**Kick-off: radio-driven stage robot, "The Conductor"**

The theatre company needs a wheeled robot character to play opposite a hand-held fox puppet. An operator in the wings drives it by radio. We build one this year.

**Look.** A slim, pale art deco figure that tapers upward, with dark stepped ornament on both flanks and one glowing blue eye. It holds the props department's curled paper script: 200 mm long, up to 68 mm across, 30 g at most.

**Movement**
- It travels in any direction without turning its face from the fox, at 0.5 m/s or more.
- With the base standing still, the body turns 80° each way.
- The head nods 40° down and 15° up. The script arm swings 40° each way.
- These three move at 60°/s or faster.

**Size**
- Eye 600 to 800 mm above the floor with the head level; never taller than 900 mm.
- Base at most 260 mm wide, for the ramp into the set.
- Nothing reaches more than 300 mm from the body's turning axis.
- Mass 4.2 kg, since one stagehand carries it up a ladder.

**Stage.** Indoors, dusty, with a rake of up to 1 in 12 and taped cables 6 mm high.

**Power.** One hour at a mean 22 W from an 11.1 V pack, which our chargers take. The pack is changed without tools while the robot stands.

**Safety.** A latching stop to ISO 13850, reachable without kneeling. Releasing it must not restart anything. Lost radio stops all drives within 0.2 s. People will grab the head and lift the robot by it; that must not damage the drive.

**Cost.** At most €3,000 for materials, bought parts and outside work.

**Who makes it.** We are a props and effects workshop with benches for wood, metal, plastics, textiles, paint and electronics, plus printers, a router, a lathe, a mill and welding. Local firms cast, form, spin, cut, machine and plate for us, and board houses deliver in a week.

---

## What the stage asks of a tall, narrow robot

The eye height puts a moving head about 0.7 m up, on a base at most 260 mm wide, so tipping governs. I estimate 4.65 kg, with the centre of mass about 230 mm high. The rake takes 9.81/12 = 0.8 m/s² of the margin.

The hardest single load is a lift by the head. With a hand round the middle of the head, the weight, 4.65 × 9.81 = 46 N, hangs about 75 mm from the head's pivot and puts 3.4 N m on it.

## Layouts weighed

| Choice | Taken | Alternative | Why it loses |
|---|---|---|---|
| Travel in any direction | four 60 mm mecanum wheels, axles 176 apart | three omni wheels on a 120 mm radius | its tipping line lies 60 mm from the centre: 60/230 × 9.81 = 2.6 m/s², or 1.7 on the rake |
| Body turn | ball ring between two discs, servo beside a hollow gear | servo on the turning axis | it blocks the only path where cables twist without winding up |
| Head drive | worm motor, belt and slip clutch | servo on the pivot | the head sags when the stop cuts its power |
| Tower skin | flat sheets on printed bulkheads | formed shell | one robot would pay for a whole mould, against the €3,000 |

With four wheels, and the centre of mass perhaps 6 mm off the middle, tipping starts at an estimated 3.5 m/s², or 2.7 on the rake. Starts and stops are therefore ramped at 2 m/s².

## Four motors across 223 mm

Each wheel has its own 37 mm gear motor, 65.8 mm long. The gearbox faces stand 68 mm from the centre line, so opposite motors lie tail to tail with 2 × (68 − 65.8) = 4.4 mm between them. Over the outer screw heads the base is 2 × 111.5 = 223 mm wide. The gearboxes clear the floor by 30 − 18.5 = 11.5 mm.

The gears are 19:1. At 30:1 the same motor makes only 0.46 m/s on the diagonal once the pack is down to 9 V, against the 0.5 asked. At 19:1 it makes 0.73 and is still rated at 0.21 N m, which is what climbing a cable takes. The control software is to hold the robot to 0.8 m/s in every direction.

The battery hangs between the motors and slides out sideways past a gate on a thumb screw.

## Turning the tower without winding up its cables

A 160 mm ball ring takes the tower's tilting load. Its outer race sits in a 1 mm register in the lower disc. That register and the gear's bore are milled in one set-up, so they share an axis.

The fixed gear has 40 teeth and the servo's pinion 30. A turn of 90° each way uses 180 × 40/30 = 240° of the servo's 270°. The servo's bridge slides on two studs to set the backlash, which is seen through a window in the upper disc.

## A head that people will grab

The tower is only about 46 mm long at the pivot, so the worm motor hangs outside it, 95.5 mm lower. A 3 mm pitch belt runs from 15 to 30 teeth. The worm holds the head without power.

- **Clutch.** 219 N on two fibre linings slips at 219 × 0.25 × (7 + 8) mm = 0.82 N m; it is set to 0.8. That is 0.4 N m at the gearbox, its rating.
- **Belt.** 0.8 N m at a 14.3 mm radius pulls 56 N, against the 81 N that the belt bears.
- **Motor shaft.** It bears 40 N, so it can't carry that pull alone. An outboard bearing 26.5 mm from the gearbox, with the belt at 16.35, leaves the shaft (26.5 − 16.35)/26.5 = 38 %, or 21 N; with the belt's pretension I estimate 33 N.
- **End stop.** A rubber-sleeved bar stops the tail 2° past the upward range. It meets the tail's flat underside at a lever of 25.6 mm about the pivot, so a lift presses 3.4/0.0256 = 133 N on it.
- **Pivot shaft.** Even with 133 + 46 N at mid-span of 117 mm, the 8 mm shaft sees about 105 MPa. By the head's front band, 135 mm out, a lift puts on 46 × 0.135 = 6.2 N m: 242 N on the bar and 168 MPa in the shaft. Annealed 303 may yield at 190, and a jerk comes on top, so a stronger steel must be chosen.

The bearings and idler sit in 5 mm aluminium plates. The motor's screws reach through the plastic side to one of them, so they carry the belt's pull into metal.

## Torque needed and torque there

| Axis | Needed | Rated |
|---|---|---|
| Each wheel | 4.65 × (2 + 0.8) × 0.03/4 = 0.10 N m, or 0.14 on the diagonal, where only two wheels pull | 0.21 N m |
| Tower | 60°/s in 0.2 s on the rake: 0.015 kg m² × 5.2 rad/s² + 2.6 kg × 0.8 m/s² × 0.03 m = about 0.14 N m | 0.75 N m |
| Script arm | 0.03 × 9.81 × 0.129 = 0.04 N m, plus the light arm | 0.6 N m |
| Head | about 0.2 N m, for 0.4 kg some 50 mm off the pivot | 0.76 N m |

## Making one of each

| Pieces | Material | Process and what it asks |
|---|---|---|
| Chassis plate, motor brackets, battery tray, gate, switch panel, arm | aluminium 5052-H32, 2 and 3 mm | laser, bends at 2 mm inner radius |
| Servo bridge, drive plate, bearing post, outboard plate | aluminium 5052-H32, 5 mm | laser, then drilled; bearing seats bored, idler's nut slot milled |
| Foot angles | aluminium 6063-T6 | sawn from stock angle, drilled |
| Discs | white acrylic, 5 mm | laser; the lower one also milled |
| Lid over the turn gears | clear acrylic, 2 mm | laser |
| Sides, covers, head cheeks | white ABS, 3 mm; upper covers 2 mm | laser, all flat |
| Bulkheads, arm frame, head core, barrel, rim, bezel, pod, sensor and plug holders, lead clamp | PETG | printed, each on a flat face |
| Flank ornament | black PLA | printed upright in two sections, 208 and 142 mm high, which fit a common 250 mm printer |
| Turn gear; pinion | aluminium 6061-T6; brass C360 | turned, hobbed |
| Pivot shaft, pulley journal | stainless 303, but a stronger steel is still to be chosen for the shaft | turned; the shaft is also milled and ground |
| Clutch plate; stop bar | stainless 304; aluminium 6061-T6 | laser; turned |
| Three circuit boards | FR4 | board house |
| Battery pad | foam | laser |

Wheels, couplings, motors, servos, ball ring, bearings, pulleys, belt, dome, switches and battery are bought. At one robot, stock units cost less than any drive that we could make.

## Wiring and the stop

Seventeen cores rise from the main board through a 14 mm bush in the hollow gear. A loose loop above takes the twist. In the tower they reach a board where each lead has a socket that fits no other plug.

The pack feeds a 15 A fuse and a main switch. The red stop button looks up from a yellow pod beside the head, about 0.7 m above the floor, so a blow pushes down and not over. It drops a self-holding relay, and with it the stop relay that feeds every drive; only a separate reset button picks the first one up again. The control software is to drop the stop relay after 100 ms without radio.

## Building it and getting back in

1. Build the chassis with its wheels, then the main board, lower disc, ring, upper disc and foot angles.
2. Build up the near side with bulkheads and head motor, and screw it to its foot angle.
3. Set the clutch on the bench. Fit shaft, head and far bearing post.
4. Close the far side, fit the stop pod, slide in the turn drive while the cables slip through the slit in its lid, plug in the leads and fit the covers.

Once the covers and the stop pod are off, the far side comes off and leaves the head in its bearings. The turn drive lifts out through the front on two nuts. One screw, reached through a slot in the far side, sets the belt.

## Against the brief

| Target | Verdict |
|---|---|
| Any direction, 0.5 m/s | met by calculation: the diagonal is slowest, where the motors can make 0.90 m/s unloaded at 11.1 V and 0.73 at 9 V. Up the rake two wheels, with their rollers at 45°, then pull with 4.65 × 0.8 × 0.03/(2 × √2) = 0.039 N m each, and stall at 0.31 × 9/12 = 0.23, which leaves 0.73 × (1 − 0.039/0.23) = 0.61 m/s; the rollers' drag comes off that and is to be tested |
| Turn 80°, nod 40°/15°, arm 40° | met: 90°, 45°/20°, 45° |
| 60°/s | met: 90°/s or more on all three at 11.1 V; the head makes about 80 at 9 V |
| Script, 30 g | met: drawn 200 mm long and 68 across, it takes 0.04 of the arm's 0.6 N m |
| Eye 600 to 800 mm | met: 704 mm |
| Height 900 mm | met: 798 mm with the head fully raised |
| Base 260 mm | met: 223 mm |
| Reach 300 mm | met: 257 mm at the script's corner |
| Mass 4.2 kg | **missed**: about 4.65 kg, 11 % over |
| One hour at 22 W | met by capacity: 11.1 × 3/22 = 1.5 h; whether our chargers take its lithium-ion cells and XT60 plug is still to be asked |
| 6 mm cables | clearance met, at 11.5 mm; climbing needs about 0.21 N m a wheel, which stalls at 0.23 once the pack is down to 9 V, and is to be tested with a low pack. Sideways, the cable meets 13 mm rollers, whose axes lie only 6.5 mm up; that crossing isn't shown, and may need larger wheels or ramps over the cables |
| 1 in 12 rake | to be tested; the wheels have no holding brake, so it may creep once stopped. Each needs one that closes without power, since free rollers carry the robot past a single locked wheel. All four, together with the resistor that brakes the motors at a stop, must be too weak to tip it on the move, and their place has to be worked out, as the motors leave only 4.4 mm between them |
| Stop and lost radio | to be tested. The button latches about 0.7 m up, and only the reset permits a restart. ISO 13850's performance level c has to be worked out for the relays. Power goes after 100 ms plus the relays' delay, but standstill from 0.8 m/s takes at least 0.8/3.5 = 0.23 s more without tipping. If the 0.2 s means standstill, which the company must tell us, it is missed, and speed and delay must both come down |
| Lift by the head | to be tested, above all the printed sockets under the bearing plates, once the shaft's steel is settled |
| Pack change | met: thumb screw and plug, robot upright |
| €3,000 | not costed; flat sheet, prints and stock drives serve it, but the prices must be added up before we order |

The turntable and the metal head drive account for much of the excess mass, and I accept that for cable room and a head that survives handling. The 4.65 − 4.2 = 0.45 kg, and what the brakes add, must come off the discs, skin and ornament instead; how thin these can go has to be worked out.

The wheel motors are strong enough to tip the robot, so the software ramp alone isn't enough. On the main board their bridges share a current limit in hardware, which adds up the four motor currents and cuts all four bridges above a set sum. It keeps the wheels' joint pull, driving or braking, below the tipping point, 4.65 × 3.5 = 16 N at the present mass, to be confirmed by tilting the finished robot. The sum is set against a spring balance, and lower for braking, where the gears' friction adds to the pull. Climbing a cable is to be tested with it, and up the rake with a run-up: from rest that takes about 2 × 0.21 + 4.65 × 0.8 × 0.03 = 0.53 N m, and the limit leaves 16 × 0.03 = 0.48. A lower centre of mass or larger wheels must close that gap, since less mass lowers both figures alike. The model that follows doesn't yet have the wheel brakes, the pivot shaft's stronger steel or the lighter discs, skin and ornament. The robot can't be released without the brakes and that steel, nor before the limit is set and tested.

The drives have no seals against stage dust; the ball ring shuts in the turn gears at the sides, but the window above them would let dust fall into the teeth. A clear lid, glued under the servo's bridge, lies 1 mm over the disc and reaches 4 mm past the window. It is slit for the cables and lifts out with the servo: the pinion is wider than the horn, and the backlash must stay in sight. Dust still reaches the belt, the clutch and the wheel rollers; trials must show whether they need covers.

design.py (build123d, millimetres) builds the pieces and their assembly, and ends with product, the parts list, where each made piece names the folder of its shop programs. Its other words: bodies: what moves as one, the first standing still; joins: how the copies of a body hold; joints: a tree, each at 0 in the pose drawn; couples: gears, screws, belts and cables; rolls: how it runs on the floor; cables: drawn only; order: each copy with the way it comes from, and how far; show: about six seconds of the product at work; along: threaded on before the wire is fixed; yearly: how many are made in a year; spec: the ratings, loads, sizes and flows of such a product; drives: what moves each axis; tools: tool points with their payload. Part 1 of 4:

FILE: design.py
"""The a stage robot on four mecanum wheels, with a turning tower, a nodding head and a script arm."""

import functools
import math

from build123d import *


UP = (Align.CENTER, Align.CENTER, Align.MIN)
DOWN = (Align.CENTER, Align.CENTER, Align.MAX)
BOTH = (-1, 1)

TURN_POSE, TURN_RANGE = 15, (-90, 90)
HEAD_POSE, HEAD_RANGE = 34, (-20, 45)  # nose down counts positive
ARM_POSE, ARM_RANGE = 35, (-45, 45)

# ---- Fastenings
M3_CLEAR, M4_CLEAR = 3.4, 4.5
PITCH = {3: 0.5, 4: 0.7, 5: 0.8}
SUNK_HEAD = 2.24  # ISO 10642 head over its thread
INSERT_D, INSERT_L, INSERT_HOLE = 4, 4, 5.8  # M3 heat-set insert
CLINCH_HOLE = 4.2  # M3 self-clinching nuts and standoffs
STUD_L, TIE_R, TIE_T, TIE_W = 15, 9, 1, 2.5
WASHERS = {3: (3.2, 7, 0.5), 4: (4.3, 9, 0.8), 5: (5.3, 10, 1)}  # ISO 7089: bore, outside, thickness
NUTS = {3: (5.5, 2.4, 4), 4: (7, 3.2, 5)}  # across flats, height, height of a lock nut
THIN_NUT = (8, 2.7)  # ISO 4035 M5
PILOT = 1.9  # for 2.2 mm tapping screws

# ---- Wheels and their drives
CORNERS = [(1, 1), (1, -1), (-1, 1), (-1, -1)]
WHEEL_D, WHEELBASE, TRACK = 60, 176, 190
ROLLERS, ROLLER_D, ROLLER_END, ROLLER_L, ROLLER_PIN, ROLLER_SKEW = 8, 13, 9, 29, 3, 45
ROLLER_R = (WHEEL_D - ROLLER_D) / 2
WHEEL_INSIDE, WHEEL_PLATE, WHEEL_DISC = 28, 1.2, 35
LUG_D, LUG_AT = 6.2, ROLLER_L / 2 + 0.3
HUB_D, HUB_NOSE, HUB_FLOOR, HUB_WEB, HUB_SCREWS = 24, 14, 5, 4, 21
MOTOR_FACE = 68  # from the centre line
MOTOR_D, MOTOR_GEARS, MOTOR_CAN, MOTOR_CAN_L, MOTOR_ENCODER = 37, 22, 34.5, 30.8, 13
MOTOR_RING, MOTOR_BOSS, MOTOR_BOSS_H, MOTOR_LEAD = 28, 12, 6, 3  # the shaft is central, which leaves 11.5 under the gearbox
SHAFT_D, SHAFT_FLAT, MOTOR_SHAFT_L, MOTOR_FLAT_L = 6, 5.5, 21, 12
MOTOR_HOLES = [(x * MOTOR_RING / math.sqrt(8), y * MOTOR_RING / math.sqrt(8)) for x, y in CORNERS]
MOTOR_L = MOTOR_GEARS + MOTOR_CAN_L + MOTOR_ENCODER
COUPLING_D, COUPLING_L, COUPLING_HEX, COUPLING_HEX_L, COUPLING_BORE_L, COUPLING_SET = 14, 25, 12, 13, 15.5, 6
WHEEL_OUT = TRACK / 2 - MOTOR_FACE
COUPLING_AT = WHEEL_OUT + HUB_FLOOR - COUPLING_L
WHEEL_NAMES = ["front left", "front right", "rear left", "rear right"]

# ---- Chassis
SHEET, BEND_R = 2, 2
CHASSIS_L, CHASSIS_W, CHASSIS_T, CHASSIS_Z = 216, 140, 3, 53
CHASSIS_TOP = CHASSIS_Z + CHASSIS_T
CHASSIS_WINDOW, CHASSIS_WINDOWS = (38, 30), [(x * 30, -44) for x in BOTH]
BRACKET_W, BRACKET_DROP, BRACKET_REACH = 40, 17, 32
BRACKET_TOP = CHASSIS_Z - WHEEL_D / 2
BRACKET_HOLES = [(x * 8, back) for x in BOTH for back in (9, 25)]
GROMMET_HOLE, GROMMET_BORE, GROMMET_D, GROMMET_L = 20, 17, 23, 5.5
PANEL_W, PANEL_H, PANEL_FOOT, PANEL_Y, PANEL_HOLES, PANEL_HOLE_BACK = 112, 34, 17, 82, 88, 11
PANEL_ROW, ROCKER_X, FUSE_X, INLET_X = 20, 39, 16, -38
ROCKER_HOLE, ROCKER_DEEP, ROCKER_TIP = 23, 17, 10
FUSE_THREAD, FUSE_DEEP, FUSE_TAB = 12, 24, 6  # holder for a 5 x 20 fuse
INLET, INLET_FLANGE, INLET_SCREWS, INLET_OUT, INLET_DEEP, INLET_PINS = (16, 8), (31, 12, 5), 24, 14, 10, 7.2  # XT60
BATTERY, PAD, PAD_SQUEEZE = (56, 70, 20), (36, 44, 4), 1.2
BATTERY_Y = PANEL_Y - 0.5 - BATTERY[1] / 2
TRAY_W, TRAY_INSIDE, TRAY_L, TRAY_HOLES, TRAY_Y, TRAY_STOP = 44, 57, 94, 82, 42, (20, 12)
TRAY_H = SHEET + BATTERY[2] + PAD[2] - PAD_SQUEEZE
GATE_W, GATE_DROP, GATE_H = 12, 15, 12
PLUG_AT, PLUG_SLOPE, PLUG = (108, 30, 67), 35, (40, 9, 14)  # Tamiya pair
PLUG_GROOVE, PLUG_EDGE = (1, 0.5), 1.2  # a groove is a width and a depth
HOLDER_X, HOLDER_L, HOLDER_FLOOR, HOLDER_BACK, HOLDER_LIP, HOLDER_NOSE, HOLDER_SCREW = 91, 16, 3, 2.4, 3, 4, (95, 22)
SUPPLY_LEAD, LEAD_SQUEEZE, LEAD_PITCH = 2.4, 0.5, 3.6
CLAMP, CLAMP_AT, CLAMP_SPAN = (8, 21, 6), (103, 13), 14
CLAMP_SCREWS = [(CLAMP_AT[0], CLAMP_AT[1] + s * CLAMP_SPAN / 2) for s in BOTH]
PILLAR_FLATS, PILLAR_THREAD, PILLARS = 7, 10, [(x * 60, y * 62) for x, y in CORNERS]

# ---- Main board, tower board and their sockets (series, ways, x, y, turn)
BOARD_L, BOARD_W, BOARD_T, BOARD_Y, STANDOFF_L = 140, 90, 1.6, -9, 8  # the sockets' 3.4 mm pins end 1.5 over the bracket screws' heads
BOARD_TAIL, BOARD_NOTCH = 15, 20  # the tail brings the trunk's sockets to the deck's rim
BOARD_Z = CHASSIS_Z + STANDOFF_L
BOARD_HOLES = [(s * x, y) for s in BOTH for x, y in ((65, -40), (65, 40), (64, 9), (27, 12))]
SERIES = {"XH": (2.5, 4.9, 5.8, 7, 10), "PH": (2, 3.9, 4.5, 6, 8.5), "XT30": (5, 5.2, 5.2, 9, 17)}  # pitch, length beyond the pins, width, socket, with plug
SOCKETS = {
    "supply": ("XT30", 2, 52, 37, 0), "power trunk": ("XH", 8, -79, -27, 90), "signal trunk": ("PH", 9, -79, 32, 90),
    "front left": ("XH", 6, 63, 23, 90), "front right": ("XH", 6, 63, -5, 90), "rear left": ("XH", 6, -63, 23, -90), "rear right": ("XH", 6, -63, -5, -90),
}
TOWER_BOARD, TOWER_BOARD_X, TOWER_BOARD_Z, TOWER_BOARD_HOLES = (32, 88), 32, 13, [(x * 11.5, y * 39.5) for x, y in CORNERS]
TOWER_SOCKETS = {  # no two are alike, so each plug fits one only
    "power in": ("XH", 8, -8, -18, 90), "signal in": ("PH", 9, -8, 7.5, 90), "turn servo": ("XH", 3, -8, 26.5, 90),
    "arm servo": ("XH", 4, 8, -27, 90), "eye": ("XH", 2, 8, -14.5, 90), "head motor": ("PH", 2, 8, -5.5, 90),
    "head sensor": ("PH", 3, 8, 4, 90), "stop": ("PH", 4, 8, 15, 90), "receiver": ("PH", 5, 8, 28, 90),
}
ALL_SOCKETS = {**SOCKETS, **TOWER_SOCKETS}

# ---- Decks and turntable
DECK_D, DECK_T, DECK_GAP, DECK_TOP, DECK_BORE = 200, 5, 8, 104, 20
UPPER_DECK = DECK_TOP - DECK_T
LOWER_DECK = UPPER_DECK - DECK_GAP - DECK_T
PILLAR_L = LOWER_DECK - CHASSIS_TOP
RING_OD, RING_RACE, RING_ID, RING_T, RING_OUTER_PCD, RING_INNER_PCD = 160, 136, 110, 8.5, 148, 122
REGISTER, REGISTER_INSIDE, REGISTER_DEEP, LEAD_IN = RING_OD + 0.1, RING_ID - 2, 1, 0.4
RING_Z = LOWER_DECK + DECK_T - REGISTER_DEEP
RING_SCREW = RING_INNER_PCD / 2 * math.sqrt(0.5)
MODULE, GEAR_TEETH, PINION_TEETH, BACKLASH = 1, 40, 30, 0.12
GEAR_T, GEAR_BORE, GEAR_SPIGOT, GEAR_SPIGOT_L, GEAR_PCD, PINION_T, PINION_BORE = 7, 16, 19.95, 4, 29, 5.5, 6
PINION_RECESS, MESH_WINDOW, BUSH_BORE, BUSH_L, BUSH_FLANGE = 1, 22, 14, 14, (20, 1)
GEAR_CENTRES = MODULE * (GEAR_TEETH + PINION_TEETH) / 2

# ---- Standard servo with a 25-tooth disc horn
SERVO_L, SERVO_W, SERVO_UP, SERVO_DOWN, SERVO_AXIS = 40.4, 20, 10, 26.7, 10.1
SERVO_EARS, SERVO_EAR_T, SERVO_EAR_HOLE, SERVO_MID = 54.5, 2.5, 4.4, SERVO_AXIS - SERVO_L / 2
SERVO_HOLES = [(SERVO_MID + x * 49.5 / 2, y * 5) for x, y in CORNERS]
SERVO_WINDOW = (SERVO_L + 0.6, SERVO_W + 0.6)
HORN_D, HORN_T, HORN_FACE, HORN_PCD = 22, 2.5, 16.5, 16
PINION_AT = (math.sqrt(GEAR_CENTRES**2 - SERVO_MID**2), -SERVO_MID)
PINION_TOP = LOWER_DECK + DECK_T + GEAR_T
BRIDGE, BRIDGE_T, BRIDGE_FEET, BRIDGE_SLOT, PINION_WINDOW = (30, 72), 5, (18, 96), (5.2, 3.6), 35
LID, LID_REAR, LID_BORE, LID_SLIT = (70.5, 64, 2), -15, 16, 2  # its rear edge counts from the turning axis
STUD_X, STUD_Y = 27.5, 42

# ---- Tower
SIDE_H, SIDE_FOOT, SIDE_TOP, SIDE_T, TOWER_W = 572, 138, 44, 3, 124
INSIDE = TOWER_W / 2 - SIDE_T
TAPER = (SIDE_FOOT - SIDE_TOP) / 2 / SIDE_H
LEAN = math.atan(TAPER)
COVER_T, COVER_TOP, COVER_GAP, COVER_SCREW_Y = 3, 429, 0.5, 45
UPPER_COVER_T, UPPER_COVER_FOOT, FRONT_TOP, REAR_TOP = 2, 372, 608, 580
NOTCH_Y, NOTCH_X, NOTCH_LOW, NOTCH_HIGH = -12, -10, 318, 478  # the script swings here
ANGLE_LEG, ANGLE_T, ANGLE_L, FOOT_SCREW_X, FOOT_SCREW_H = 25, 3, 132, 61, 14
LOW, MID, WAIST, NECK = 160, 272, 377, 518  # bulkhead levels
FRAME_H, FRAME_WALL, FRAME_FLOOR, FRAME_RIM, FRAME_BLOCK, FRAME_EDGE = 10, 2, 2, 7, (13, 20), 9
FLANGE_W, FLANGE_H, FLANGE_T, FLANGE_SCREW_H = 34, 23, 3, 17
TAB, TAB_PLAY = (12, 2.6, 5), 0.25  # the bulkheads' tabs in the side plates
UPRIGHT, SOCKET_PLAY = (30, 7, 32), 0.2  # on the neck bulkhead
LOOM_EYE, LOOM = 16, {LOW: (0, 0), MID: (0, 0), WAIST: (14, 22), NECK: (0, 22)}
LOOM_BAR, LOOM_SLACK, TIE_POST, TIE_OFF, TIE_Z = 24, 45, (10, 14), 2.5, 12.5  # the tie's post is a width and a height
RECEIVER, RECEIVER_X = (28, 18, 9), -30
SPARE_HOLE = (34, 299)  # in the near side, at the relief's edge

# ---- Relief: each step is a thickness and half an outline
RELIEF_H, RELIEF_SEAM, RELIEF_GAP = 350, 208, 0.4
RELIEF_STEPS = [
    (2.5, [(58, 0), (44, 109), (34.5, 178), (29, 245), (34, 326), (24, 332)]),
    (4, [(19, 230), (24, 336), (11, 341)]),
    (4.6, [(54, 0), (13, 328)]),
    (5.4, [(9, 290), (10.5, RELIEF_H)]),
    (6.2, [(47, 0), (6.5, 312), (1, 329)]),
    (7.6, [(40, 0), (7, 252), (1, 273)]),
]
RELIEF_BEADS = [((51.5, 0), (11.5, 326), 7), ((44.5, 0), (4.6, 310), 8.6), ((37.5, 0), (5, 250), 10), ((25, 250), (30.5, 325), 4.4), ((18, 268), (21, 334), 5.8)]  # foot, tip, height
RELIEF_SHIELDS = [((34.5, 0, 13), (3, 256, 9)), ((8, 258, 6.4), (8.5, 263, 9.2), (4, 296, 9.8)), ((6, 296, 8.4), (2, 316, 7.6))]  # half width, level and crown of each section
RELIEF_RAYS = [(0, 137), (9, 50), (17, 86), (27, 56), (38, 46), (50, 42), (63, 38), (76, 37)]  # angle from upright, length
RAY_W, RAY_H, SUN_R, SUN_DROP, SUN_H = 4.4, 15.5, 31, 4, 21
RELIEF_X = 11
RELIEF_LEVELS = (FOOT_SCREW_H, LOW + FLANGE_SCREW_H - DECK_TOP, MID + FLANGE_SCREW_H - DECK_TOP)
RELIEF_LOW_SCREWS = [(s * RELIEF_X, h) for h in RELIEF_LEVELS for s in BOTH]
RELIEF_HIGH_SCREWS = [(0, 222), (0, 290)]

# ---- Script arm
ARM_X, ARM_Y, ARM_Z = -21, -20, 406
ARM_L, ARM_TIP, ARM_T, ARM_HUB = 100, 12, 3, 28
SCRIPT_AT, SCRIPT_L, SCRIPT_ROOT, SCRIPT_TIP, SCRIPT_FLAT, SCRIPT_T = 29, 200, 58, 68, 14, 0.5
SERVO_WALL = (30, 8, 70)
LUG_L, LUG_W, STOP_WALL, ARM_STOP = 34, 8, 5, ARM_RANGE[1] + 2  # the arm's lug meets the frame 2 degrees past its range

# ---- Head drive
PIVOT_Z = 662
WORM_BOX, WORM_END, WORM_CAN, WORM_CAN_L, WORM_OUT, WORM_FLAT_L, WORM_BUSH = (32, 46, 25), 14.5, 24.4, 31, 14, 11, 10
WORM_HOLES = [(x * 9, y) for y in (-8, 25) for x in BOTH]
WORM_BOSSES = [(0, 0, 9), (-5.5, 12, 6.5), (5.5, 12, 6.5)]
WORM_DROP, WORM_LID, WORM_GAP, SEAM, WORM_LID_SCREWS = 95.5, 3, (9, 2), 0.4, [(x * 12.5, y) for y in (-11, 28) for x in BOTH]
BELT_PITCH, BELT_TEETH, BELT_W, BELT_BACK, BELT_LAND = 3, 87, 9, 0.8, 0.38  # HTD 3M: it bears 81 N, and the clutch slips at 56
SMALL_PULLEY, LARGE_PULLEY, PULLEY_HUB_L, PULLEY_FACE, PULLEY_FLANGE, PULLEY_FLANGE_D, SMALL_HUB, LARGE_HUB = 15, 30, 7.5, 10.3, 1.2, 32, 14, 20
IDLER_D, IDLER_W, IDLER_DROP, IDLER_SLOT, IDLER_SPACER, NUT_TRAP = 16, 12, 62, (6.5, 15.5), 3, 3.5  # NATR5 track roller
BEARING_BORE, BEARING_D, BEARING_W, BEARING_RING, BEARING_LAND, BEARING_SEAT, SEAT_BORE = 8, 22, 7, 12.5, 1.8, 21.98, 18  # 608 in an N7 bore
POST_W, POST_T, POST_FRONT, POST_FOOT, POST_SHOULDER, POST_SCREW_LEVELS = 28, 5, 21, 22, 110, (11, 26)
LEAD_HOLE, LEAD_DROP, LEAD_WINDOW, CLIP_AT = 8, 18, 24, (-19, -52)
PIVOT_D, PIVOT_L, PIVOT_FLAT, PIVOT_FLAT_SPAN, PIVOT_THREAD, PIVOT_DRILLED, FLAT_TURN = 7.97, 129, 3.5, (94, 107), 11, 13.5, 30
PIVOT_START, PIVOT_EDGE, PIVOT_SHOULDER = 0.2, 0.4, (11, 0.5)  # the shaft ends inside the near bearing, so that its screw clamps the inner ring
CLIP_GROOVE, CLIP_GROOVE_W, CLIP_GROOVE_AT, MAGNET = 6, 0.8, TOWER_W + 0.3, (6, 2.5)  # DIN 6799
SPACER_D, SPACER_BORE, FAR_SPACER_L = 12, 8.2, 10
HEAD_HUB_D, HEAD_HUB_L, HEAD_FLANGE, HEAD_FLANGE_T, HEAD_HUB_PCD, HEAD_HUB_SET = 16, 13, 32, 3, 24, 8
SENSOR, SENSOR_HOLES, SENSOR_Z, SENSOR_BORE, SENSOR_FOOT, SENSOR_PLUG = 23, 16, 11, 15, 4, (8, 8, 4.8)
SENSOR_SCREWS = [(s * SENSOR_HOLES / 2, -s * SENSOR_HOLES / 2) for s in BOTH]
SENSOR_HOLDER_SCREWS = [(s * 10.5, s * 10.5) for s in BOTH]

# ---- Outboard bearing: the motor's pulley runs between it and the gearbox, whose shaft takes 33 N of the 40 that it bears
SMALL_BEARING_D, SMALL_BEARING_W, SMALL_BEARING_RING, SMALL_BEARING_LAND, SMALL_SEAT, SMALL_SEAT_BORE = 16, 5, 10.6, 1, 15.99, 14  # 688 in an M7 bore
OUTBOARD_D, OUTBOARD_ARM, OUTBOARD_HOLE, OUTBOARD_SCREWS = 24, 9, 3.6, [(-13.5, 7), (13.5, 7), (0, -12.5)]
OUTBOARD_SPACER, JOURNAL_L, JOURNAL_COLLAR, JOURNAL_SPIGOT, JOURNAL_SPIGOT_L, KEY_HOLE = (3.2, 6, 15), 10, (10, 1.8), 6.03, 7, 3
JOURNAL_GROOVE_AT = 7.3  # DIN 6799; the bearing's inner ring lies between the collar and this clip

# ---- Slip clutch between the head's pulley and its shaft: 219 N on two linings, at radii of 7 and 8, slip at 0.8 N m, which is the gearbox's 0.4
CLUTCH_D, CLUTCH_THREAD, CLUTCH_PITCH, CLUTCH_FLAT, CLUTCH_FLANGE, CLUTCH_END = 9.97, 10, 0.75, 4.2, (17, 1.5), 47
LINING, CLUTCH_BUSH = (10.2, 20, 1), (10, 12, 15)  # bore, outside, length
CLUTCH_BUSH_SUNK, CLUTCH_PLATE_T, CLUTCH_PLAY, CLUTCH_NUT = 1, 2, 0.12, (16, 5)  # ISO 4035 M10 x 0.75
DISCS, DISC, DISC_FREE = 3, (10.2, 20, 0.5), 1.15  # DIN 2093 C
DISC_FITTED = (DISC_FREE + DISC[2]) / 2  # squeezed through half its travel

# ---- Tilt stop: a rubber-sleeved bar between the bearing plates, which the tail meets 2 degrees past the range, and the barrel at 60
TILT_BAR_D, TILT_BAR_R, TILT_BAR_THREAD, TILT_BAR_DRILLED, TILT_BAR_EAR, TILT_SLEEVE, TILT_STOP = 8, 41, 9, 11, 10, (7.5, 12, 76), HEAD_RANGE[0] - 2

# ---- Stop pod, at the top of the far side; its button looks up, so that a blow can't tip the robot
POD_W, POD_TOP, POD_DROP, POD_DEEP, POD_WALL, POD_FOOT, POD_SCREWS = 34, 17, 54, 40, 2.4, 4, [(s * 9.5, -29.5) for s in BOTH]
STOP_OUT, STOP_HOLE, STOP_RISE, STOP_NECK, STOP_DEEP, STOP_TRAVEL, STOP_TAGS = 26, 16.2, 27, 9.5, 28, 4, (8.8, 13.3, 6)
NUT_PANEL = 2  # the buttons' nuts are drawn for a panel so thick
RESET_DROP, RESET_THREAD, RESET_HEAD, RESET_BUTTON, RESET_DEEP, RESET_TABS, RESET_TRAVEL = 42, 12, (14, 1.5), 9, 18, 5, 1.5

# ---- Head: x runs along the barrel, z up from the pivot; the tail is bent against it
TAIL_BEND, TAIL_L, TAIL_UP, TAIL_DOWN, TAIL_CORNER, TAIL_W, CHEEK_T = 43, 62, 44, 26, 7, 70, 3
TAIL_FRONT, TAIL_CREST = 34, 75.5
SLOT_FROM, SLOT_TO, SLOT_W, SLOT_HEEL = -58, -19, 5, (6, 15)
CORE_W, CORE_WALL, CORE_HUB, CORE_BORE, CORE_DISC, CORE_POCKET = TAIL_W - 2 * CHEEK_T, 1.8, 15, 8.2, 8, (21.5, 18.5)
TAIL_LEAD, CORE_LEAD, PLUG_HOLE = -48, 36, 10
BARREL_Z, BARREL_ROOT, BARREL_CORNER, BARREL_D, BARREL_WALL = 42, 76, 8, 96, 1.8
BARREL_BACK, BARREL_EDGE, BARREL_NECK, BARREL_BAND, BARREL_END, BAND_D = 9, 13, 35, 127, 143, 99
BARREL_SCREWS = [(20, 16), (20, 56)]
RIM_D, RIM_T, RIM_GROOVE, RIM_SPIGOT, RIM_SPIGOT_L, RIM_PCD, RIM_BORE = 96, 7, 2, 78, 3, 88, 52
BEZEL_D, BEZEL_T, EYE_PCD, EYE_BOARD_D = 76, 8, 68, 76
EYE_LEDS, EYE_LED_RING, EYE_SOCKET = 8, 32, (0, -23)
DOME_D, DOME_SKIRT, DOME_WALL, DOME_FLANGE, DOME_FLANGE_T = 56, 2.5, 1.5, 60, 1.5


def half_length(z):
    """Half the side plate's length at a height over the floor."""
    return SIDE_FOOT / 2 - (z - DECK_TOP) * TAPER


def up_cover(z):
    """How far up a leaning cover a height lies."""
    return (z - DECK_TOP) / math.cos(LEAN)


def frame_screw_x(level):
    return round(half_length(level + FRAME_H / 2) - FRAME_EDGE)


def ring(diameter, count, start=0):
    return [(diameter / 2 * math.cos(math.radians(a)), diameter / 2 * math.sin(math.radians(a))) for a in (start + k * 360 / count for k in range(count))]


def turned(x, y, angle):
    c, s = math.cos(math.radians(angle)), math.sin(math.radians(angle))
    return x * c - y * s, x * s + y * c


def belt_wheels(idler_x):
    """Centres and pitch radii in the belt's order, from the head's pivot; the idler's is negative, as it presses on the back."""
    small, large = (n * BELT_PITCH / (2 * math.pi) for n in (SMALL_PULLEY, LARGE_PULLEY))
    return [(Vector(0, -WORM_DROP), small), (Vector(idler_x, -IDLER_DROP), -IDLER_D / 2 - BELT_BACK), (Vector(0, 0), large)]


def belt_turns(wheels):
    """For each wheel, the angles at which the belt runs on and off."""
    off = [math.atan2((b - a).Y, (b - a).X) - math.acos((r - s) / (b - a).length) for (a, r), (b, s) in zip(wheels, [*wheels[1:], wheels[0]])]
    return [(on, on + (to - on) % math.copysign(2 * math.pi, r)) for on, to, (_, r) in zip([off[-1], *off], off, wheels)]


def idler_place():
    """Where in its slot the idler takes up the belt."""
    tight, slack = IDLER_SLOT
    for _ in range(24):
        wheels = belt_wheels((tight + slack) / 2)
        runs = sum(math.sqrt((b - a).length**2 - (r - s)**2) for (a, r), (b, s) in zip(wheels, [*wheels[1:], wheels[0]]))
        arcs = sum(r * (off - on) for (_, r), (on, off) in zip(wheels, belt_turns(wheels)))
        tight, slack = (wheels[1][0].X, slack) if runs + arcs > BELT_TEETH * BELT_PITCH else (tight, wheels[1][0].X)
    return tight


IDLER_X = idler_place()
WORM_Z = PIVOT_Z - WORM_DROP
PULLEY_L = PULLEY_HUB_L + PULLEY_FACE + 2 * PULLEY_FLANGE
FLANGE_FACE = BEARING_W + PIVOT_SHOULDER[1] + CLUTCH_FLANGE[1]  # this and the next five count along the shaft, from the near side's outer face
PULLEY_AT = FLANGE_FACE + LINING[2]
CLUTCH_PLATE_AT = PULLEY_AT + PULLEY_L + LINING[2]
DISCS_AT = CLUTCH_PLATE_AT + CLUTCH_PLATE_T
CLUTCH_NUT_AT = DISCS_AT + DISCS * DISC_FITTED
CLUTCH_FLAT_AT = CLUTCH_PLATE_AT - LINING[2] / 2
PULLEY_END = TOWER_W / 2 - PULLEY_AT
TILT_BAR_AT = turned(TILT_BAR_R, 0, TAIL_BEND - TILT_STOP - 90 - math.degrees(math.acos((TAIL_DOWN + TILT_SLEEVE[1] / 2) / TILT_BAR_R)))
TILT_BAR_L = 2 * (INSIDE - POST_T)
BELT_Y = -(PULLEY_END - PULLEY_FLANGE - PULLEY_FACE / 2)
POST_END = NECK + TAB[2] - PIVOT_Z
POST_SCREWS = [(0, NECK + h - PIVOT_Z) for h in POST_SCREW_LEVELS]
TILT_BAR_HOLES = [(s * TILT_BAR_AT[0], TILT_BAR_AT[1]) for s in (1, -1)]  # in the drive plate and in the bearing post
OUTBOARD_TAPS = [(x, y - WORM_DROP) for x, y in OUTBOARD_SCREWS]
SEAT_DEEP = BEARING_W - SIDE_T
BRACKET_PATH = [(-BRACKET_DROP, SHEET / 2), (BRACKET_TOP - SHEET / 2, SHEET / 2), (BRACKET_TOP - SHEET / 2, -BRACKET_REACH)]
TRAY_HALF = [((TRAY_INSIDE + SHEET) / 2, SHEET / 2), ((TRAY_INSIDE + SHEET) / 2, TRAY_H - SHEET / 2), (TRAY_L / 2, TRAY_H - SHEET / 2)]
TRAY_PATH = [(-x, z) for x, z in TRAY_HALF[::-1]] + TRAY_HALF
TRAY_END = BATTERY_Y - BATTERY[1] / 2 - TRAY_Y - 0.3 - SHEET / 2
TRAY_STOP_PATH = [(TRAY_END, TRAY_STOP[1]), (TRAY_END, SHEET / 2), (0, SHEET / 2)]
PANEL_PATH = [(SHEET / 2, PANEL_FOOT), (SHEET / 2, SHEET / 2), (PANEL_H, SHEET / 2)]
CHEEK_SCREWS = [turned(x, z, -TAIL_BEND) for x, z in BARREL_SCREWS]
FAR_SCREWS = [(s * frame_screw_x(level), level + FRAME_H / 2 - DECK_TOP) for level in (LOW, MID, WAIST, NECK) for s in BOTH]
NEAR_SCREW = (frame_screw_x(WAIST), WAIST + FRAME_H / 2 - DECK_TOP)


def aim(point, direction):
    """A place at a point, with its z along a direction."""
    return Plane(origin=point, z_dir=direction).location


def bent_section(path, thickness, radius):
    """The section of a sheet that is bent along a middle line."""
    points = [Vector(p) for p in path]
    legs = [(b - a).normalized() for a, b in zip(points, points[1:])]
    pairs = list(zip([legs[0], *legs], [*legs, legs[-1]]))
    mitres = [Vector(-(a + b).Y, (a + b).X) * (thickness / 2 / (1 + a.dot(b))) for a, b in pairs]
    with BuildSketch() as section:
        with BuildLine():
            Polyline(*[p - m for p, m in zip(points, mitres)], *[p + m for p, m in zip(points, mitres)][::-1], close=True)
        make_face()
        for point, mitre, (a, b) in list(zip(points, mitres, pairs))[1:-1]:
            inward = mitre * math.copysign(1, a.cross(b).Z)
            fillet(section.vertices().sort_by_distance(point + inward)[0], radius)
            fillet(section.vertices().sort_by_distance(point - inward)[0], radius + thickness)
    return section.sketch


def outline(points):
    """A face inside a polygon, always looking up."""
    area = sum(a[0] * b[1] - b[0] * a[1] for a, b in zip(points, [*points[1:], points[0]]))
    return Face(Wire.make_polygon(points if area > 0 else points[::-1]))


def mirrored(half):
    return outline([*half, *[(-x, y) for x, y in half[::-1]]])


def turned_body(profile):
    """A body of revolution about z, from (radius, z) corners."""
    with BuildPart() as body:
        with BuildSketch(Plane.XZ):
            add(outline(profile))
        revolve(axis=Axis.Z)
    return body.part


def gear_section(teeth):
    """Involute teeth of 20 degrees; the middle of a tooth lies on x."""
    pitch = MODULE * teeth / 2
    base, root, tip = pitch * math.cos(math.radians(20)), pitch - 1.25 * MODULE, pitch + MODULE
    involute = lambda r: math.tan(math.acos(base / r)) - math.acos(base / r)
    half = lambda r: (math.pi * MODULE / 2 - BACKLASH) / (2 * pitch) + involute(pitch) - involute(max(r, base))
    at = lambda r, a: (r * math.cos(a), r * math.sin(a))
    edges, step = [], 2 * math.pi / teeth
    for a in (k * step for k in range(teeth)):
        edges += [Edge.make_three_point_arc(*[at(r, a - half(r)) for r in (root, pitch, tip)]),
                  Edge.make_three_point_arc(*[at(tip, a + s * half(tip)) for s in (-1, 0, 1)]),
                  Edge.make_three_point_arc(*[at(r, a + half(r)) for r in (tip, pitch, root)]),
                  Edge.make_three_point_arc(at(root, a + half(root)), at(root, a + step / 2), at(root, a + step - half(root)))]
    return Face(Wire(edges))


# ======== Chassis


def chassis_taps():
    return [*[(s * TRAY_HOLES / 2, TRAY_Y) for s in BOTH], *[(s * PANEL_HOLES / 2, PANEL_Y - PANEL_HOLE_BACK) for s in BOTH], HOLDER_SCREW, *CLAMP_SCREWS]


def make_chassis_plate():
    with BuildPart() as plate:
        with BuildSketch() as plan:
            Rectangle(CHASSIS_L, CHASSIS_W)
            Rectangle(PANEL_W, PANEL_Y - SHEET - BEND_R - 0.5, align=(Align.CENTER, Align.MIN))
            fillet(plan.vertices(), 3)
            with Locations(*CHASSIS_WINDOWS):
                RectangleRounded(*CHASSIS_WINDOW, 6, mode=Mode.SUBTRACT)
        extrude(amount=CHASSIS_T)
        with Locations(*[(x * WHEELBASE / 2 + across, y * (MOTOR_FACE - back)) for x, y in CORNERS for across, back in BRACKET_HOLES]):
            Hole(M3_CLEAR / 2)
        with Locations(*PILLARS):
            Hole(M4_CLEAR / 2)
        with Locations(*[(x, y + BOARD_Y) for x, y in BOARD_HOLES]):
            Hole(CLINCH_HOLE / 2)
        with GridLocations(WHEELBASE, 0, 2, 1):
            Hole(GROMMET_HOLE / 2)
        with Locations(*chassis_taps()):
            Hole(3 / 2)
    return plate.part


def make_motor_bracket():
    """The origin is on the axle, in the gearbox's face; y is up."""
    with BuildPart() as bracket:
        extrude(Plane.YZ * bent_section(BRACKET_PATH, SHEET, BEND_R), amount=BRACKET_W / 2, both=True)
        fillet(bracket.edges().filter_by(Axis.Z).group_by(Axis.Y)[0], 5)
        fillet(bracket.edges().filter_by(Axis.Y).group_by(Axis.Z)[0], 5)
        Hole(MOTOR_BOSS / 2 + 0.2, SHEET * 2)
        with Locations(*MOTOR_HOLES):  # face of a 37 mm gearbox
            Hole(M3_CLEAR / 2, SHEET * 2)
        with Locations(*[aim((x, BRACKET_TOP, -back), (0, 1, 0)) for x, back in BRACKET_HOLES]):
            Hole(CLINCH_HOLE / 2, SHEET)
    return bracket.part


def make_battery_tray():
    """A channel with a stop at its inner end; the pack slides in from the far side."""
    with BuildPart() as tray:
        extrude(Plane.XZ * bent_section(TRAY_PATH, SHEET, BEND_R), amount=TRAY_W / 2, both=True)
        ends = tray.edges().filter_by(Axis.Z).group_by(Axis.X)
        fillet(ends[0] + ends[-1], 4)
        extrude(Plane.YZ * bent_section(TRAY_STOP_PATH, SHEET, BEND_R), amount=TRAY_STOP[0] / 2, both=True)
        with GridLocations(TRAY_HOLES, 0, 2, 1):
            Hole(M4_CLEAR / 2)
    return tray.part


def make_battery_gate():
    """Hangs on its thumb screw before the pack, and swings aside."""
    with BuildPart() as gate:
        with BuildSketch():
            SlotCenterPoint((0, -GATE_DROP / 2), (0, 0), GATE_W)
            Circle(M3_CLEAR / 2, mode=Mode.SUBTRACT)
        extrude(amount=SHEET)
    return gate.part


def make_battery_pad():
    with BuildPart() as pad:
        with BuildSketch():
            RectangleRounded(*PAD[:2], 3)
        extrude(amount=PAD[2])
    return pad.part


def make_switch_panel():
    """The origin is at the foot of the outer face; y is up and z inward."""
    with BuildPart() as panel:
        extrude(Plane.YZ * bent_section(PANEL_PATH, SHEET, BEND_R), amount=PANEL_W / 2, both=True)
        fillet(panel.edges().filter_by(Axis.Z).group_by(Axis.Y)[-1], 4)
        fillet(panel.edges().filter_by(Axis.Y).group_by(Axis.Z)[-1], 4)
        with BuildSketch():
            for x, d in ((ROCKER_X, ROCKER_HOLE), (FUSE_X, FUSE_THREAD + 0.2), *[(INLET_X + s * INLET_SCREWS / 2, M3_CLEAR) for s in BOTH]):
                with Locations((x, PANEL_ROW)):
                    Circle(d / 2)
            with Locations((INLET_X, PANEL_ROW)):
                RectangleRounded(INLET[0] + 0.4, INLET[1] + 0.4, 1)
            with Locations((0, GATE_H)):
                Circle(CLINCH_HOLE / 2)
        extrude(amount=SHEET, mode=Mode.SUBTRACT)
        with Locations(*[aim((s * PANEL_HOLES / 2, SHEET, PANEL_HOLE_BACK), (0, 1, 0)) for s in BOTH]):
            Hole(M3_CLEAR / 2, SHEET)
    return panel.part


def make_plug_holder():
    """A ramp with a back wall, in which the battery socket lies; its floor and round lip keep the plug's leads off the chassis and its edge."""
    x, y, z = PLUG_AT[0] - HOLDER_X, PLUG_AT[1], PLUG_AT[2] - CHASSIS_TOP
    edge, back, drop = CHASSIS_L / 2 + 0.2 - HOLDER_X, y + PLUG[1] / 2 + HOLDER_BACK, -CHASSIS_T - 1.5
    with BuildPart() as holder:
        with BuildSketch(Plane.XZ.offset(-back)) as floor:
            add(outline([(0, 0), (edge, 0), (edge, drop), (edge + HOLDER_LIP, drop), (edge + HOLDER_LIP, HOLDER_FLOOR), (0, HOLDER_FLOOR)]))
            fillet(floor.vertices().group_by(Axis.X)[-1].sort_by(Axis.Y)[-1], HOLDER_NOSE)
            fillet(floor.vertices().group_by(Axis.Y)[0], 1)
        extrude(amount=back - CLAMP_AT[1] + CLAMP[1] / 2)
        with Locations((WHEELBASE / 2 - HOLDER_X, 0, 0)):
            Cylinder(GROMMET_D / 2 + 0.5, HOLDER_FLOOR, align=UP, mode=Mode.SUBTRACT)
        with Locations((0, y - PLUG[1] / 2, 0)):
            Box(HOLDER_L, PLUG[1] + HOLDER_BACK, z + 4, align=Align.MIN)
        with Locations(Location((x, y, z), (0, PLUG_SLOPE, 0))):
            with Locations((0, -1, -PLUG[2] / 2)):
                Box(2 * PLUG[0], PLUG[1] + 2, 3 * PLUG[2], align=UP, mode=Mode.SUBTRACT)
        with Locations(*[(a - HOLDER_X, b, HOLDER_FLOOR) for a, b in (HOLDER_SCREW, *CLAMP_SCREWS)]):
            Hole(M3_CLEAR / 2)
    return holder.part


def make_lead_clamp():
    """Seats on the plug holder's floor, and squeezes plus and minus each in a groove of its own."""
    with BuildPart() as clamp:
        with BuildSketch():
            RectangleRounded(*CLAMP[:2], 2)
        extrude(amount=CLAMP[2])
        with GridLocations(0, LEAD_PITCH, 1, 2):
            Box(CLAMP[0], SUPPLY_LEAD + 0.2, SUPPLY_LEAD - LEAD_SQUEEZE, align=UP, mode=Mode.SUBTRACT)
        chamfer(clamp.edges().filter_by(Axis.Y).group_by(Axis.Z)[1], 0.6)
        with GridLocations(0, CLAMP_SPAN, 1, 2):
            Hole(M3_CLEAR / 2)
    return clamp.part


def make_main_board():
    with BuildPart() as board:
        with BuildSketch() as plan:
            with Locations((-BOARD_TAIL / 2, 0)):
                Rectangle(BOARD_L + BOARD_TAIL, BOARD_W)
            with Locations((-BOARD_L / 2 - 3, -BOARD_Y)):  # the rear motors' leads rise here
                Rectangle(BOARD_TAIL, BOARD_NOTCH, align=(Align.MAX, Align.CENTER), mode=Mode.SUBTRACT)
            fillet(plan.vertices(), 3)
            with Locations(*BOARD_HOLES):
                Circle(3.2 / 2, mode=Mode.SUBTRACT)
            with Locations(SOCKETS["supply"][2:4]):
                with GridLocations(SERIES["XT30"][0], 0, 2, 1):
                    Circle(1.8 / 2, mode=Mode.SUBTRACT)  # XT30 pins
        extrude(amount=BOARD_T)
    return board.part


# ======== Decks and turntable


def make_lower_deck():
    """The register for the ball ring and the bore for the gear share one axis."""
    with BuildPart() as deck:
        Cylinder(DECK_D / 2, DECK_T, align=UP)
        with BuildSketch(Plane.XY.offset(DECK_T)):
            Circle(REGISTER / 2)
            Circle(REGISTER_INSIDE / 2, mode=Mode.SUBTRACT)
        extrude(amount=-REGISTER_DEEP, mode=Mode.SUBTRACT)
        Hole(DECK_BORE / 2)
        chamfer(deck.edges().group_by(Axis.Z)[-1].filter_by(lambda e: 2 * e.radius in (REGISTER, DECK_BORE)), LEAD_IN)
        with Locations(*ring(GEAR_PCD, 3)):
            Hole(M3_CLEAR / 2)
        with Locations(*ring(RING_OUTER_PCD, 4), *PILLARS):
            Hole(M4_CLEAR / 2)
    return deck.part


def make_upper_deck():
    with BuildPart() as deck:
        Cylinder(DECK_D / 2, DECK_T, align=UP)
        with BuildSketch():
            SlotCenterPoint(Vector(PINION_AT) / 2, PINION_AT, MESH_WINDOW)  # the mesh is seen here while it is set
            with Locations(PINION_AT):
                Circle(PINION_WINDOW / 2)  # the servo lifts out with its pinion
        extrude(amount=DECK_T, mode=Mode.SUBTRACT)
        with Locations(*ring(RING_INNER_PCD, 4, 45)):
            Hole(M4_CLEAR / 2)
    return deck.part


def make_turn_gear():
    """Fixed to the lower deck; the loom rises through its bore."""
    with BuildPart() as gear:
        extrude(gear_section(GEAR_TEETH), amount=GEAR_T, dir=(0, 0, 1))
        Cylinder(GEAR_SPIGOT / 2, GEAR_SPIGOT_L, align=DOWN)
        Hole(GEAR_BORE / 2)
        rounds = gear.edges().filter_by(GeomType.CIRCLE).filter_by(lambda e: e.is_closed)
        chamfer(rounds.group_by(Axis.Z)[0] + rounds.group_by(Axis.Z)[-1], 0.5)
        with Locations(*ring(GEAR_PCD, 3)):
            Hole(3 / 2)
    return gear.part


def make_turn_pinion():
    """z = 0 lies on the servo's horn, whose rim centres it."""
    with BuildPart() as pinion:
        extrude(Pos(0, 0, -PINION_RECESS) * gear_section(PINION_TEETH), amount=PINION_T + PINION_RECESS, dir=(0, 0, 1))
        Cylinder(HORN_D / 2 + 0.05, PINION_RECESS, align=DOWN, mode=Mode.SUBTRACT)
        with Locations((0, 0, PINION_T)):
            Hole(PINION_BORE / 2)
            with Locations(*ring(HORN_PCD, 4, 45)):
                CounterSinkHole(M3_CLEAR / 2, 3 * SUNK_HEAD / 2, counter_sink_angle=90)
    return pinion.part


def bridge_taps():
    return [(y, x - SERVO_MID) for x, y in SERVO_HOLES]


def make_servo_bridge():
    """Spans the foot angles, and slides on their studs to set the gears' backlash at the tightest point of the turn."""
    with BuildPart() as bridge:
        with BuildSketch() as plan:
            Rectangle(*BRIDGE)
            with Locations((-BRIDGE[0] / 2, 0)):
                Rectangle(*BRIDGE_FEET, align=(Align.MIN, Align.CENTER))
            fillet(plan.vertices().filter_by(lambda v: v.X > 0 or abs(v.Y) > BRIDGE[1] / 2 + 1), 3)
            Rectangle(*SERVO_WINDOW[::-1], mode=Mode.SUBTRACT)
            with Locations((0, -SERVO_MID)):
                Circle(HORN_D / 2 + 0.3, mode=Mode.SUBTRACT)  # the horn passes here
            with Locations(*[(STUD_X - PINION_AT[0], s * STUD_Y) for s in BOTH]):
                SlotOverall(*BRIDGE_SLOT, mode=Mode.SUBTRACT)
        extrude(amount=BRIDGE_T)
        with Locations(*bridge_taps()):  # standard servo
            Hole(3 / 2)
    return bridge.part


def make_clear_lid():
    """Glued under the servo bridge, over the upper deck's window; the loom's cores slip through the slit into the round hole."""
    with BuildPart() as lid:
        with BuildSketch() as plan:
            with Locations((LID_REAR - PINION_AT[0], 0)):
                Rectangle(*LID[:2], align=(Align.MIN, Align.CENTER))
            fillet(plan.vertices(), 3)
            Rectangle(*SERVO_WINDOW[::-1], mode=Mode.SUBTRACT)
            with Locations((0, -SERVO_MID)):
                Circle(HORN_D / 2 + 0.3, mode=Mode.SUBTRACT)  # the horn passes here
            with Locations((-PINION_AT[0], 0)):
                Circle(LID_BORE / 2, mode=Mode.SUBTRACT)
                Rectangle(LID[0], LID_SLIT, align=(Align.MAX, Align.CENTER), mode=Mode.SUBTRACT)
            with Locations(*bridge_taps()):  # clear of the servo screws' ends
                Circle(M3_CLEAR / 2, mode=Mode.SUBTRACT)
        extrude(amount=LID[2])
    return lid.part


# ======== Tower


def make_foot_angle():
    """The heel lies on the x axis."""
    with BuildPart() as angle:
        with BuildSketch(Plane.YZ):
            Rectangle(ANGLE_LEG, ANGLE_T, align=Align.MIN)
            Rectangle(ANGLE_T, ANGLE_LEG, align=Align.MIN)
        extrude(amount=ANGLE_L / 2, both=True)
        with Locations(*[(s * RING_SCREW, INSIDE - RING_SCREW, ANGLE_T) for s in BOTH]):
            Hole(M4_CLEAR / 2)
        with Locations(*[(s * STUD_X, INSIDE - STUD_Y, ANGLE_T) for s in BOTH]):  # the front one takes a clinch stud
            Hole(3 / 2)
        with Locations(*[aim((s * FOOT_SCREW_X, 0, FOOT_SCREW_H), (0, -1, 0)) for s in BOTH]):
            Hole(M4_CLEAR / 2)
        with Locations(*[aim((s * RELIEF_X, 0, FOOT_SCREW_H), (0, -1, 0)) for s in BOTH]):
            Hole(M3_CLEAR / 2)
    return angle.part


def tab_slots(levels):
    return [(0, level + TAB[2] / 2 - DECK_TOP) for level in levels]


@functools.cache
def side_blank():
    """What both side plates share; y counts up from the deck."""
    with BuildSketch() as blank:
        add(mirrored([(SIDE_FOOT / 2, 0), (SIDE_TOP / 2, SIDE_H)]))
        fillet(blank.vertices(), 1)
        with Locations(*tab_slots((LOW, MID, WAIST))):  # behind the relief
            Rectangle(TAB[0] + 2 * TAB_PLAY, TAB[2] + 2 * TAB_PLAY, mode=Mode.SUBTRACT)
        with Locations(*RELIEF_LOW_SCREWS[2:], *RELIEF_HIGH_SCREWS):
            Circle(M3_CLEAR / 2, mode=Mode.SUBTRACT)
        with Locations((-FOOT_SCREW_X, FOOT_SCREW_H)):
            Circle(M4_CLEAR / 2, mode=Mode.SUBTRACT)
    return blank.sketch


def make_near_side():
    blank, pivot = side_blank(), PIVOT_Z - DECK_TOP
    with BuildPart() as side:
        with BuildSketch():
            add(blank)
            with Locations((0, pivot)):
                Circle(BEARING_D / 2 + 0.15, mode=Mode.SUBTRACT)
            with Locations((0, pivot - LEAD_DROP)):
                Circle(LEAD_HOLE / 2, mode=Mode.SUBTRACT)  # the motor's leads pass with their plug
            with Locations(NEAR_SCREW, SPARE_HOLE, *RELIEF_LOW_SCREWS[:2]):
                Circle(M3_CLEAR / 2, mode=Mode.SUBTRACT)
            with Locations((0, pivot - WORM_DROP)):
                Circle(SMALL_HUB / 2 + 0.5, mode=Mode.SUBTRACT)  # the motor goes in with its pulley
                with Locations(*WORM_HOLES):
                    Circle(M3_CLEAR / 2, mode=Mode.SUBTRACT)
        extrude(amount=SIDE_T)
    return side.part


def make_far_side():
    """The service side, which comes off and leaves the head in its bearings"""
    blank, pivot = side_blank(), PIVOT_Z - DECK_TOP
    with BuildPart() as side:
        with BuildSketch():
            add(blank)
            with Locations((0, pivot - LEAD_WINDOW)):  # for the sensor's holder, and the leads with their plugs
                RectangleRounded(POST_W + 1, 2 * LEAD_WINDOW, 2, align=(Align.CENTER, Align.MIN), mode=Mode.SUBTRACT)
            with Locations((-sum(IDLER_SLOT) / 2, pivot - IDLER_DROP)):  # a key reaches the idler's screw
                SlotCenterToCenter(IDLER_SLOT[1] - IDLER_SLOT[0], 7, mode=Mode.SUBTRACT)
            with Locations(*tab_slots([NECK])):
                Rectangle(TAB[0] + 2 * TAB_PLAY, TAB[2] + 2 * TAB_PLAY, mode=Mode.SUBTRACT)
            with Locations(*FAR_SCREWS, *[(x, y + pivot) for x, y in POD_SCREWS]):
                Circle(M3_CLEAR / 2, mode=Mode.SUBTRACT)
            with Locations((FOOT_SCREW_X, FOOT_SCREW_H)):
                Circle(M4_CLEAR / 2, mode=Mode.SUBTRACT)
        extrude(amount=SIDE_T)
    return side.part


def cover_screws(levels, rear):
    """The rear covers have no screw where the script swings."""
    return [(s * COVER_SCREW_Y, up_cover(level + FRAME_H / 2)) for level in levels for s in BOTH if not (rear and level == WAIST and s > 0)]


def cover(width, thickness, foot, top, levels, notch=None):
    with BuildPart() as sheet:
        with BuildSketch() as plan:
            with Locations((0, up_cover(foot))):
                Rectangle(width, up_cover(top) - up_cover(foot), align=(Align.CENTER, Align.MIN))
            if notch:
                with Locations((-NOTCH_Y, up_cover(notch[0]))):
                    Rectangle(width, up_cover(notch[1]) - up_cover(notch[0]), align=Align.MIN, mode=Mode.SUBTRACT)
            fillet(plan.vertices(), 2)
            with Locations(*cover_screws(levels, notch)):
                Circle(M3_CLEAR / 2, mode=Mode.SUBTRACT)
        extrude(amount=thickness)
    return sheet.part


def make_front_cover():
    return cover(TOWER_W, COVER_T, DECK_TOP + COVER_GAP, COVER_TOP, (LOW, MID, WAIST))


def make_rear_cover():
    return cover(TOWER_W, COVER_T, DECK_TOP + COVER_GAP, COVER_TOP, (LOW, MID, WAIST), (NOTCH_LOW, NOTCH_HIGH))


def make_upper_front_cover():
    return cover(2 * (INSIDE - COVER_GAP), UPPER_COVER_T, UPPER_COVER_FOOT, FRONT_TOP, (WAIST, NECK))


def make_upper_rear_cover():
    return cover(2 * (INSIDE - COVER_GAP), UPPER_COVER_T, UPPER_COVER_FOOT, REAR_TOP, (WAIST, NECK), (NOTCH_LOW, NOTCH_HIGH))


def frame_inserts(level):
    """Where a bulkhead's inserts sit, in its own coordinates: for the covers, then for the side plates."""
    inset = UPPER_COVER_T if level >= WAIST else 0
    x, z = half_length(level + FRAME_H / 2) - inset * math.cos(LEAN), FRAME_H / 2 - inset * math.sin(LEAN)
    covers = [aim((a * x, b * COVER_SCREW_Y, z), (a * math.cos(LEAN), 0, math.sin(LEAN))) for a, b in CORNERS if (level, a, b) != (WAIST, -1, -1)]
    sides = [aim((a * frame_screw_x(level), b * INSIDE, FRAME_H / 2), (0, b, 0)) for a, b in CORNERS if b > 0 or (level, a) == (WAIST, 1)]
    return covers + sides

def bulkhead(level):
    """An L-section frame with screw blocks in its corners, tabs for the side plates, and a ribbed bar with the loom's eye."""
    inset = UPPER_COVER_T / math.cos(LEAN) if level >= WAIST else 0
    foot, top = half_length(level) - inset, half_length(level + FRAME_H) - inset
    bar = [(top / 2, 0) if level == WAIST else (0, 0), (top, 0)]
    with BuildPart() as frame:
        with BuildSketch(Plane.XZ):
            add(mirrored([(foot, 0), (top, FRAME_H)]))
        extrude(amount=INSIDE, both=True)
        if level == WAIST:
            with Locations((NOTCH_X, NOTCH_Y)):
                Box(TOWER_W, TOWER_W, FRAME_H, align=(Align.MAX, Align.MAX, Align.MIN), mode=Mode.SUBTRACT)
        for floor, rim in ((FRAME_FLOOR, FRAME_WALL), (0, FRAME_RIM)):
            with BuildSketch(Plane.XY.offset(floor)):
                Rectangle(2 * (top - rim), 2 * (INSIDE - rim))
                with GridLocations(2 * top, 2 * INSIDE, 2, 2):
                    RectangleRounded(2 * FRAME_BLOCK[0], 2 * FRAME_BLOCK[1], 3, mode=Mode.SUBTRACT)
                if level == WAIST:
                    with Locations((NOTCH_X + FRAME_RIM, ARM_Y + HORN_FACE + SERVO_WALL[1])):
                        Rectangle(TOWER_W, TOWER_W, align=Align.MAX, mode=Mode.SUBTRACT)
                if not floor:
                    with Locations(LOOM[level]):
                        SlotCenterPoint(*bar, LOOM_BAR, mode=Mode.SUBTRACT)
                        Circle(LOOM_EYE / 2)
            extrude(amount=FRAME_H, mode=Mode.SUBTRACT)
        with BuildSketch():
            with Locations(LOOM[level]):
                SlotCenterPoint(*bar, LOOM_BAR)
                SlotCenterPoint(*bar, LOOM_BAR - 2 * FRAME_WALL, mode=Mode.SUBTRACT)
            Rectangle(2 * top - FRAME_WALL, TOWER_W, mode=Mode.INTERSECT)
        extrude(amount=FRAME_H)
        if level > LOW:  # a post, to which the loom is tied
            with BuildSketch(Plane.XY.shift_origin((*LOOM[level], 0))):
                with Locations((0, TIE_OFF)):
                    Circle(TIE_R)
                Rectangle(TIE_POST[0], LOOM_BAR, align=(Align.CENTER, Align.MIN), mode=Mode.INTERSECT)
                Circle(LOOM_EYE / 2, mode=Mode.SUBTRACT)
            extrude(amount=TIE_POST[1])
        for s in BOTH if level < NECK else (1,):
            with Locations((0, s * INSIDE, 0)):
                Box(TAB[0], 2 * TAB[1], TAB[2], align=UP)
            chamfer(frame.faces().sort_by(Axis.Y)[-1 if s > 0 else 0].edges(), 0.8)
        with Locations(*frame_inserts(level)):
            Cylinder(INSERT_D / 2, INSERT_HOLE, align=DOWN, mode=Mode.SUBTRACT)
    return frame.part


def flanged_bulkhead(level):
    frame = bulkhead(level)
    with BuildPart() as part:
        add(frame)
        with BuildSketch(Plane.XZ.offset(INSIDE)) as flange:
            Rectangle(FLANGE_W, FLANGE_H, align=(Align.CENTER, Align.MIN))
            fillet(flange.vertices().group_by(Axis.Y)[-1], 4)
            with Locations(*[(s * RELIEF_X, FLANGE_SCREW_H) for s in BOTH]):
                Circle(M3_CLEAR / 2, mode=Mode.SUBTRACT)
        extrude(amount=-FLANGE_T)
    return part.part


def make_low_bulkhead():
    return flanged_bulkhead(LOW)


def make_mid_bulkhead():
    """Carries the tower board on four bosses and a post."""
    frame = flanged_bulkhead(MID)
    with BuildPart() as part:
        add(frame)
        for x, y in TOWER_BOARD_HOLES:
            with Locations((TOWER_BOARD_X + x, y, 0)):
                Cylinder(INSERT_D / 2 + 2.5, TOWER_BOARD_Z, align=UP)
                if x < 0:
                    Box(2 * FRAME_WALL, INSIDE - abs(y), FRAME_H, align=(Align.CENTER, Align.MIN if y > 0 else Align.MAX, Align.MIN))
        with Locations((TOWER_BOARD_X, 0, 0)):
            Cylinder(3, TOWER_BOARD_Z, align=UP)
        with Locations(*[(TOWER_BOARD_X + x, y, TOWER_BOARD_Z) for x, y in TOWER_BOARD_HOLES]):
            Cylinder(INSERT_D / 2, INSERT_HOLE, align=DOWN, mode=Mode.SUBTRACT)
    return part.part


def make_tower_board():
    with BuildPart() as board:
        with BuildSketch():
            RectangleRounded(*TOWER_BOARD, 3)
            with Locations(*TOWER_BOARD_HOLES):
                Circle(3.2 / 2, mode=Mode.SUBTRACT)
        extrude(amount=BOARD_T)
    return board.part


def make_arm_frame():
    """One wall carries the servo; the arm's lug swings in a gap of the other, whose ends stop it."""
    frame = bulkhead(WAIST)
    apex, flank = -LUG_W / 2 / math.sin(math.radians(ARM_STOP)), turned(LUG_L + LUG_W, 0, ARM_STOP)
    with BuildPart() as part:
        add(frame)
        with Locations((ARM_X, ARM_Y + HORN_FACE, 0)):
            Box(*SERVO_WALL, align=(Align.CENTER, Align.MIN, Align.MIN))
        with Locations((ARM_X + SERVO_WALL[0] / 2, ARM_Y - ARM_T, 0)):
            Box(STOP_WALL, ARM_T + HORN_FACE + SERVO_WALL[1], SERVO_WALL[2], align=Align.MIN)
        with BuildSketch(Plane(origin=(ARM_X + apex, ARM_Y + 1, ARM_Z - WAIST), x_dir=(1, 0, 0), z_dir=(0, -1, 0))):
            add(outline([(0, 0), flank, (flank[0], -flank[1])]))
        extrude(amount=ARM_T + 2, mode=Mode.SUBTRACT)
        with BuildSketch(Plane(origin=(ARM_X, ARM_Y + HORN_FACE, ARM_Z - WAIST), x_dir=(0, 0, -1), z_dir=(0, -1, 0))):  # standard servo
            with Locations((SERVO_MID, 0)):
                Rectangle(*SERVO_WINDOW)
            with Locations((SERVO_AXIS, 0)):
                Circle(2.5)  # its lead passes here
            with Locations(*SERVO_HOLES):
                Circle(INSERT_D / 2)
        extrude(amount=-SERVO_WALL[1], mode=Mode.SUBTRACT)
    return part.part


def make_neck_bulkhead():
    """Two ribbed uprights, each with a socket for the foot of a plate that carries a head bearing."""
    frame = bulkhead(NECK)
    (width, thickness, height), face = UPRIGHT, INSIDE - POST_T
    with BuildPart() as part:
        add(frame)
        for s in BOTH:
            with BuildSketch(Plane.YZ.offset(s * width / 2)):
                add(mirrored([(INSIDE, 0), (INSIDE, height), (face - thickness, height), (face - thickness - height + FRAME_H, FRAME_H)]))
            extrude(amount=-s * FRAME_WALL)
            with Locations(Rot(0, 0, 90 - 90 * s) * Pos(0, INSIDE, 0)):
                Box(width, POST_T + thickness, height, align=(Align.CENTER, Align.MAX, Align.MIN))
                with Locations((0, 0, TAB[2])):
                    Box(POST_FOOT + 2 * SOCKET_PLAY, POST_T, height, align=(Align.CENTER, Align.MAX, Align.MIN), mode=Mode.SUBTRACT)
                with Locations(*[aim((0, -POST_T, h), (0, 1, 0)) for h in POST_SCREW_LEVELS]):
                    Cylinder(INSERT_D / 2, INSERT_HOLE, align=DOWN, mode=Mode.SUBTRACT)
        chamfer(part.edges().filter_by(Axis.Z).filter_by(lambda e: math.isclose(abs(e.center().Y), INSIDE) and abs(e.center().X) < width / 2 - 1 and e.length > FRAME_H), 0.8)
    return part.part


def across(y, points):
    """A section of the relief at a level, from (x, z) corners."""
    return Face(Wire.make_polygon([(x, y, z) for x, z in points]))
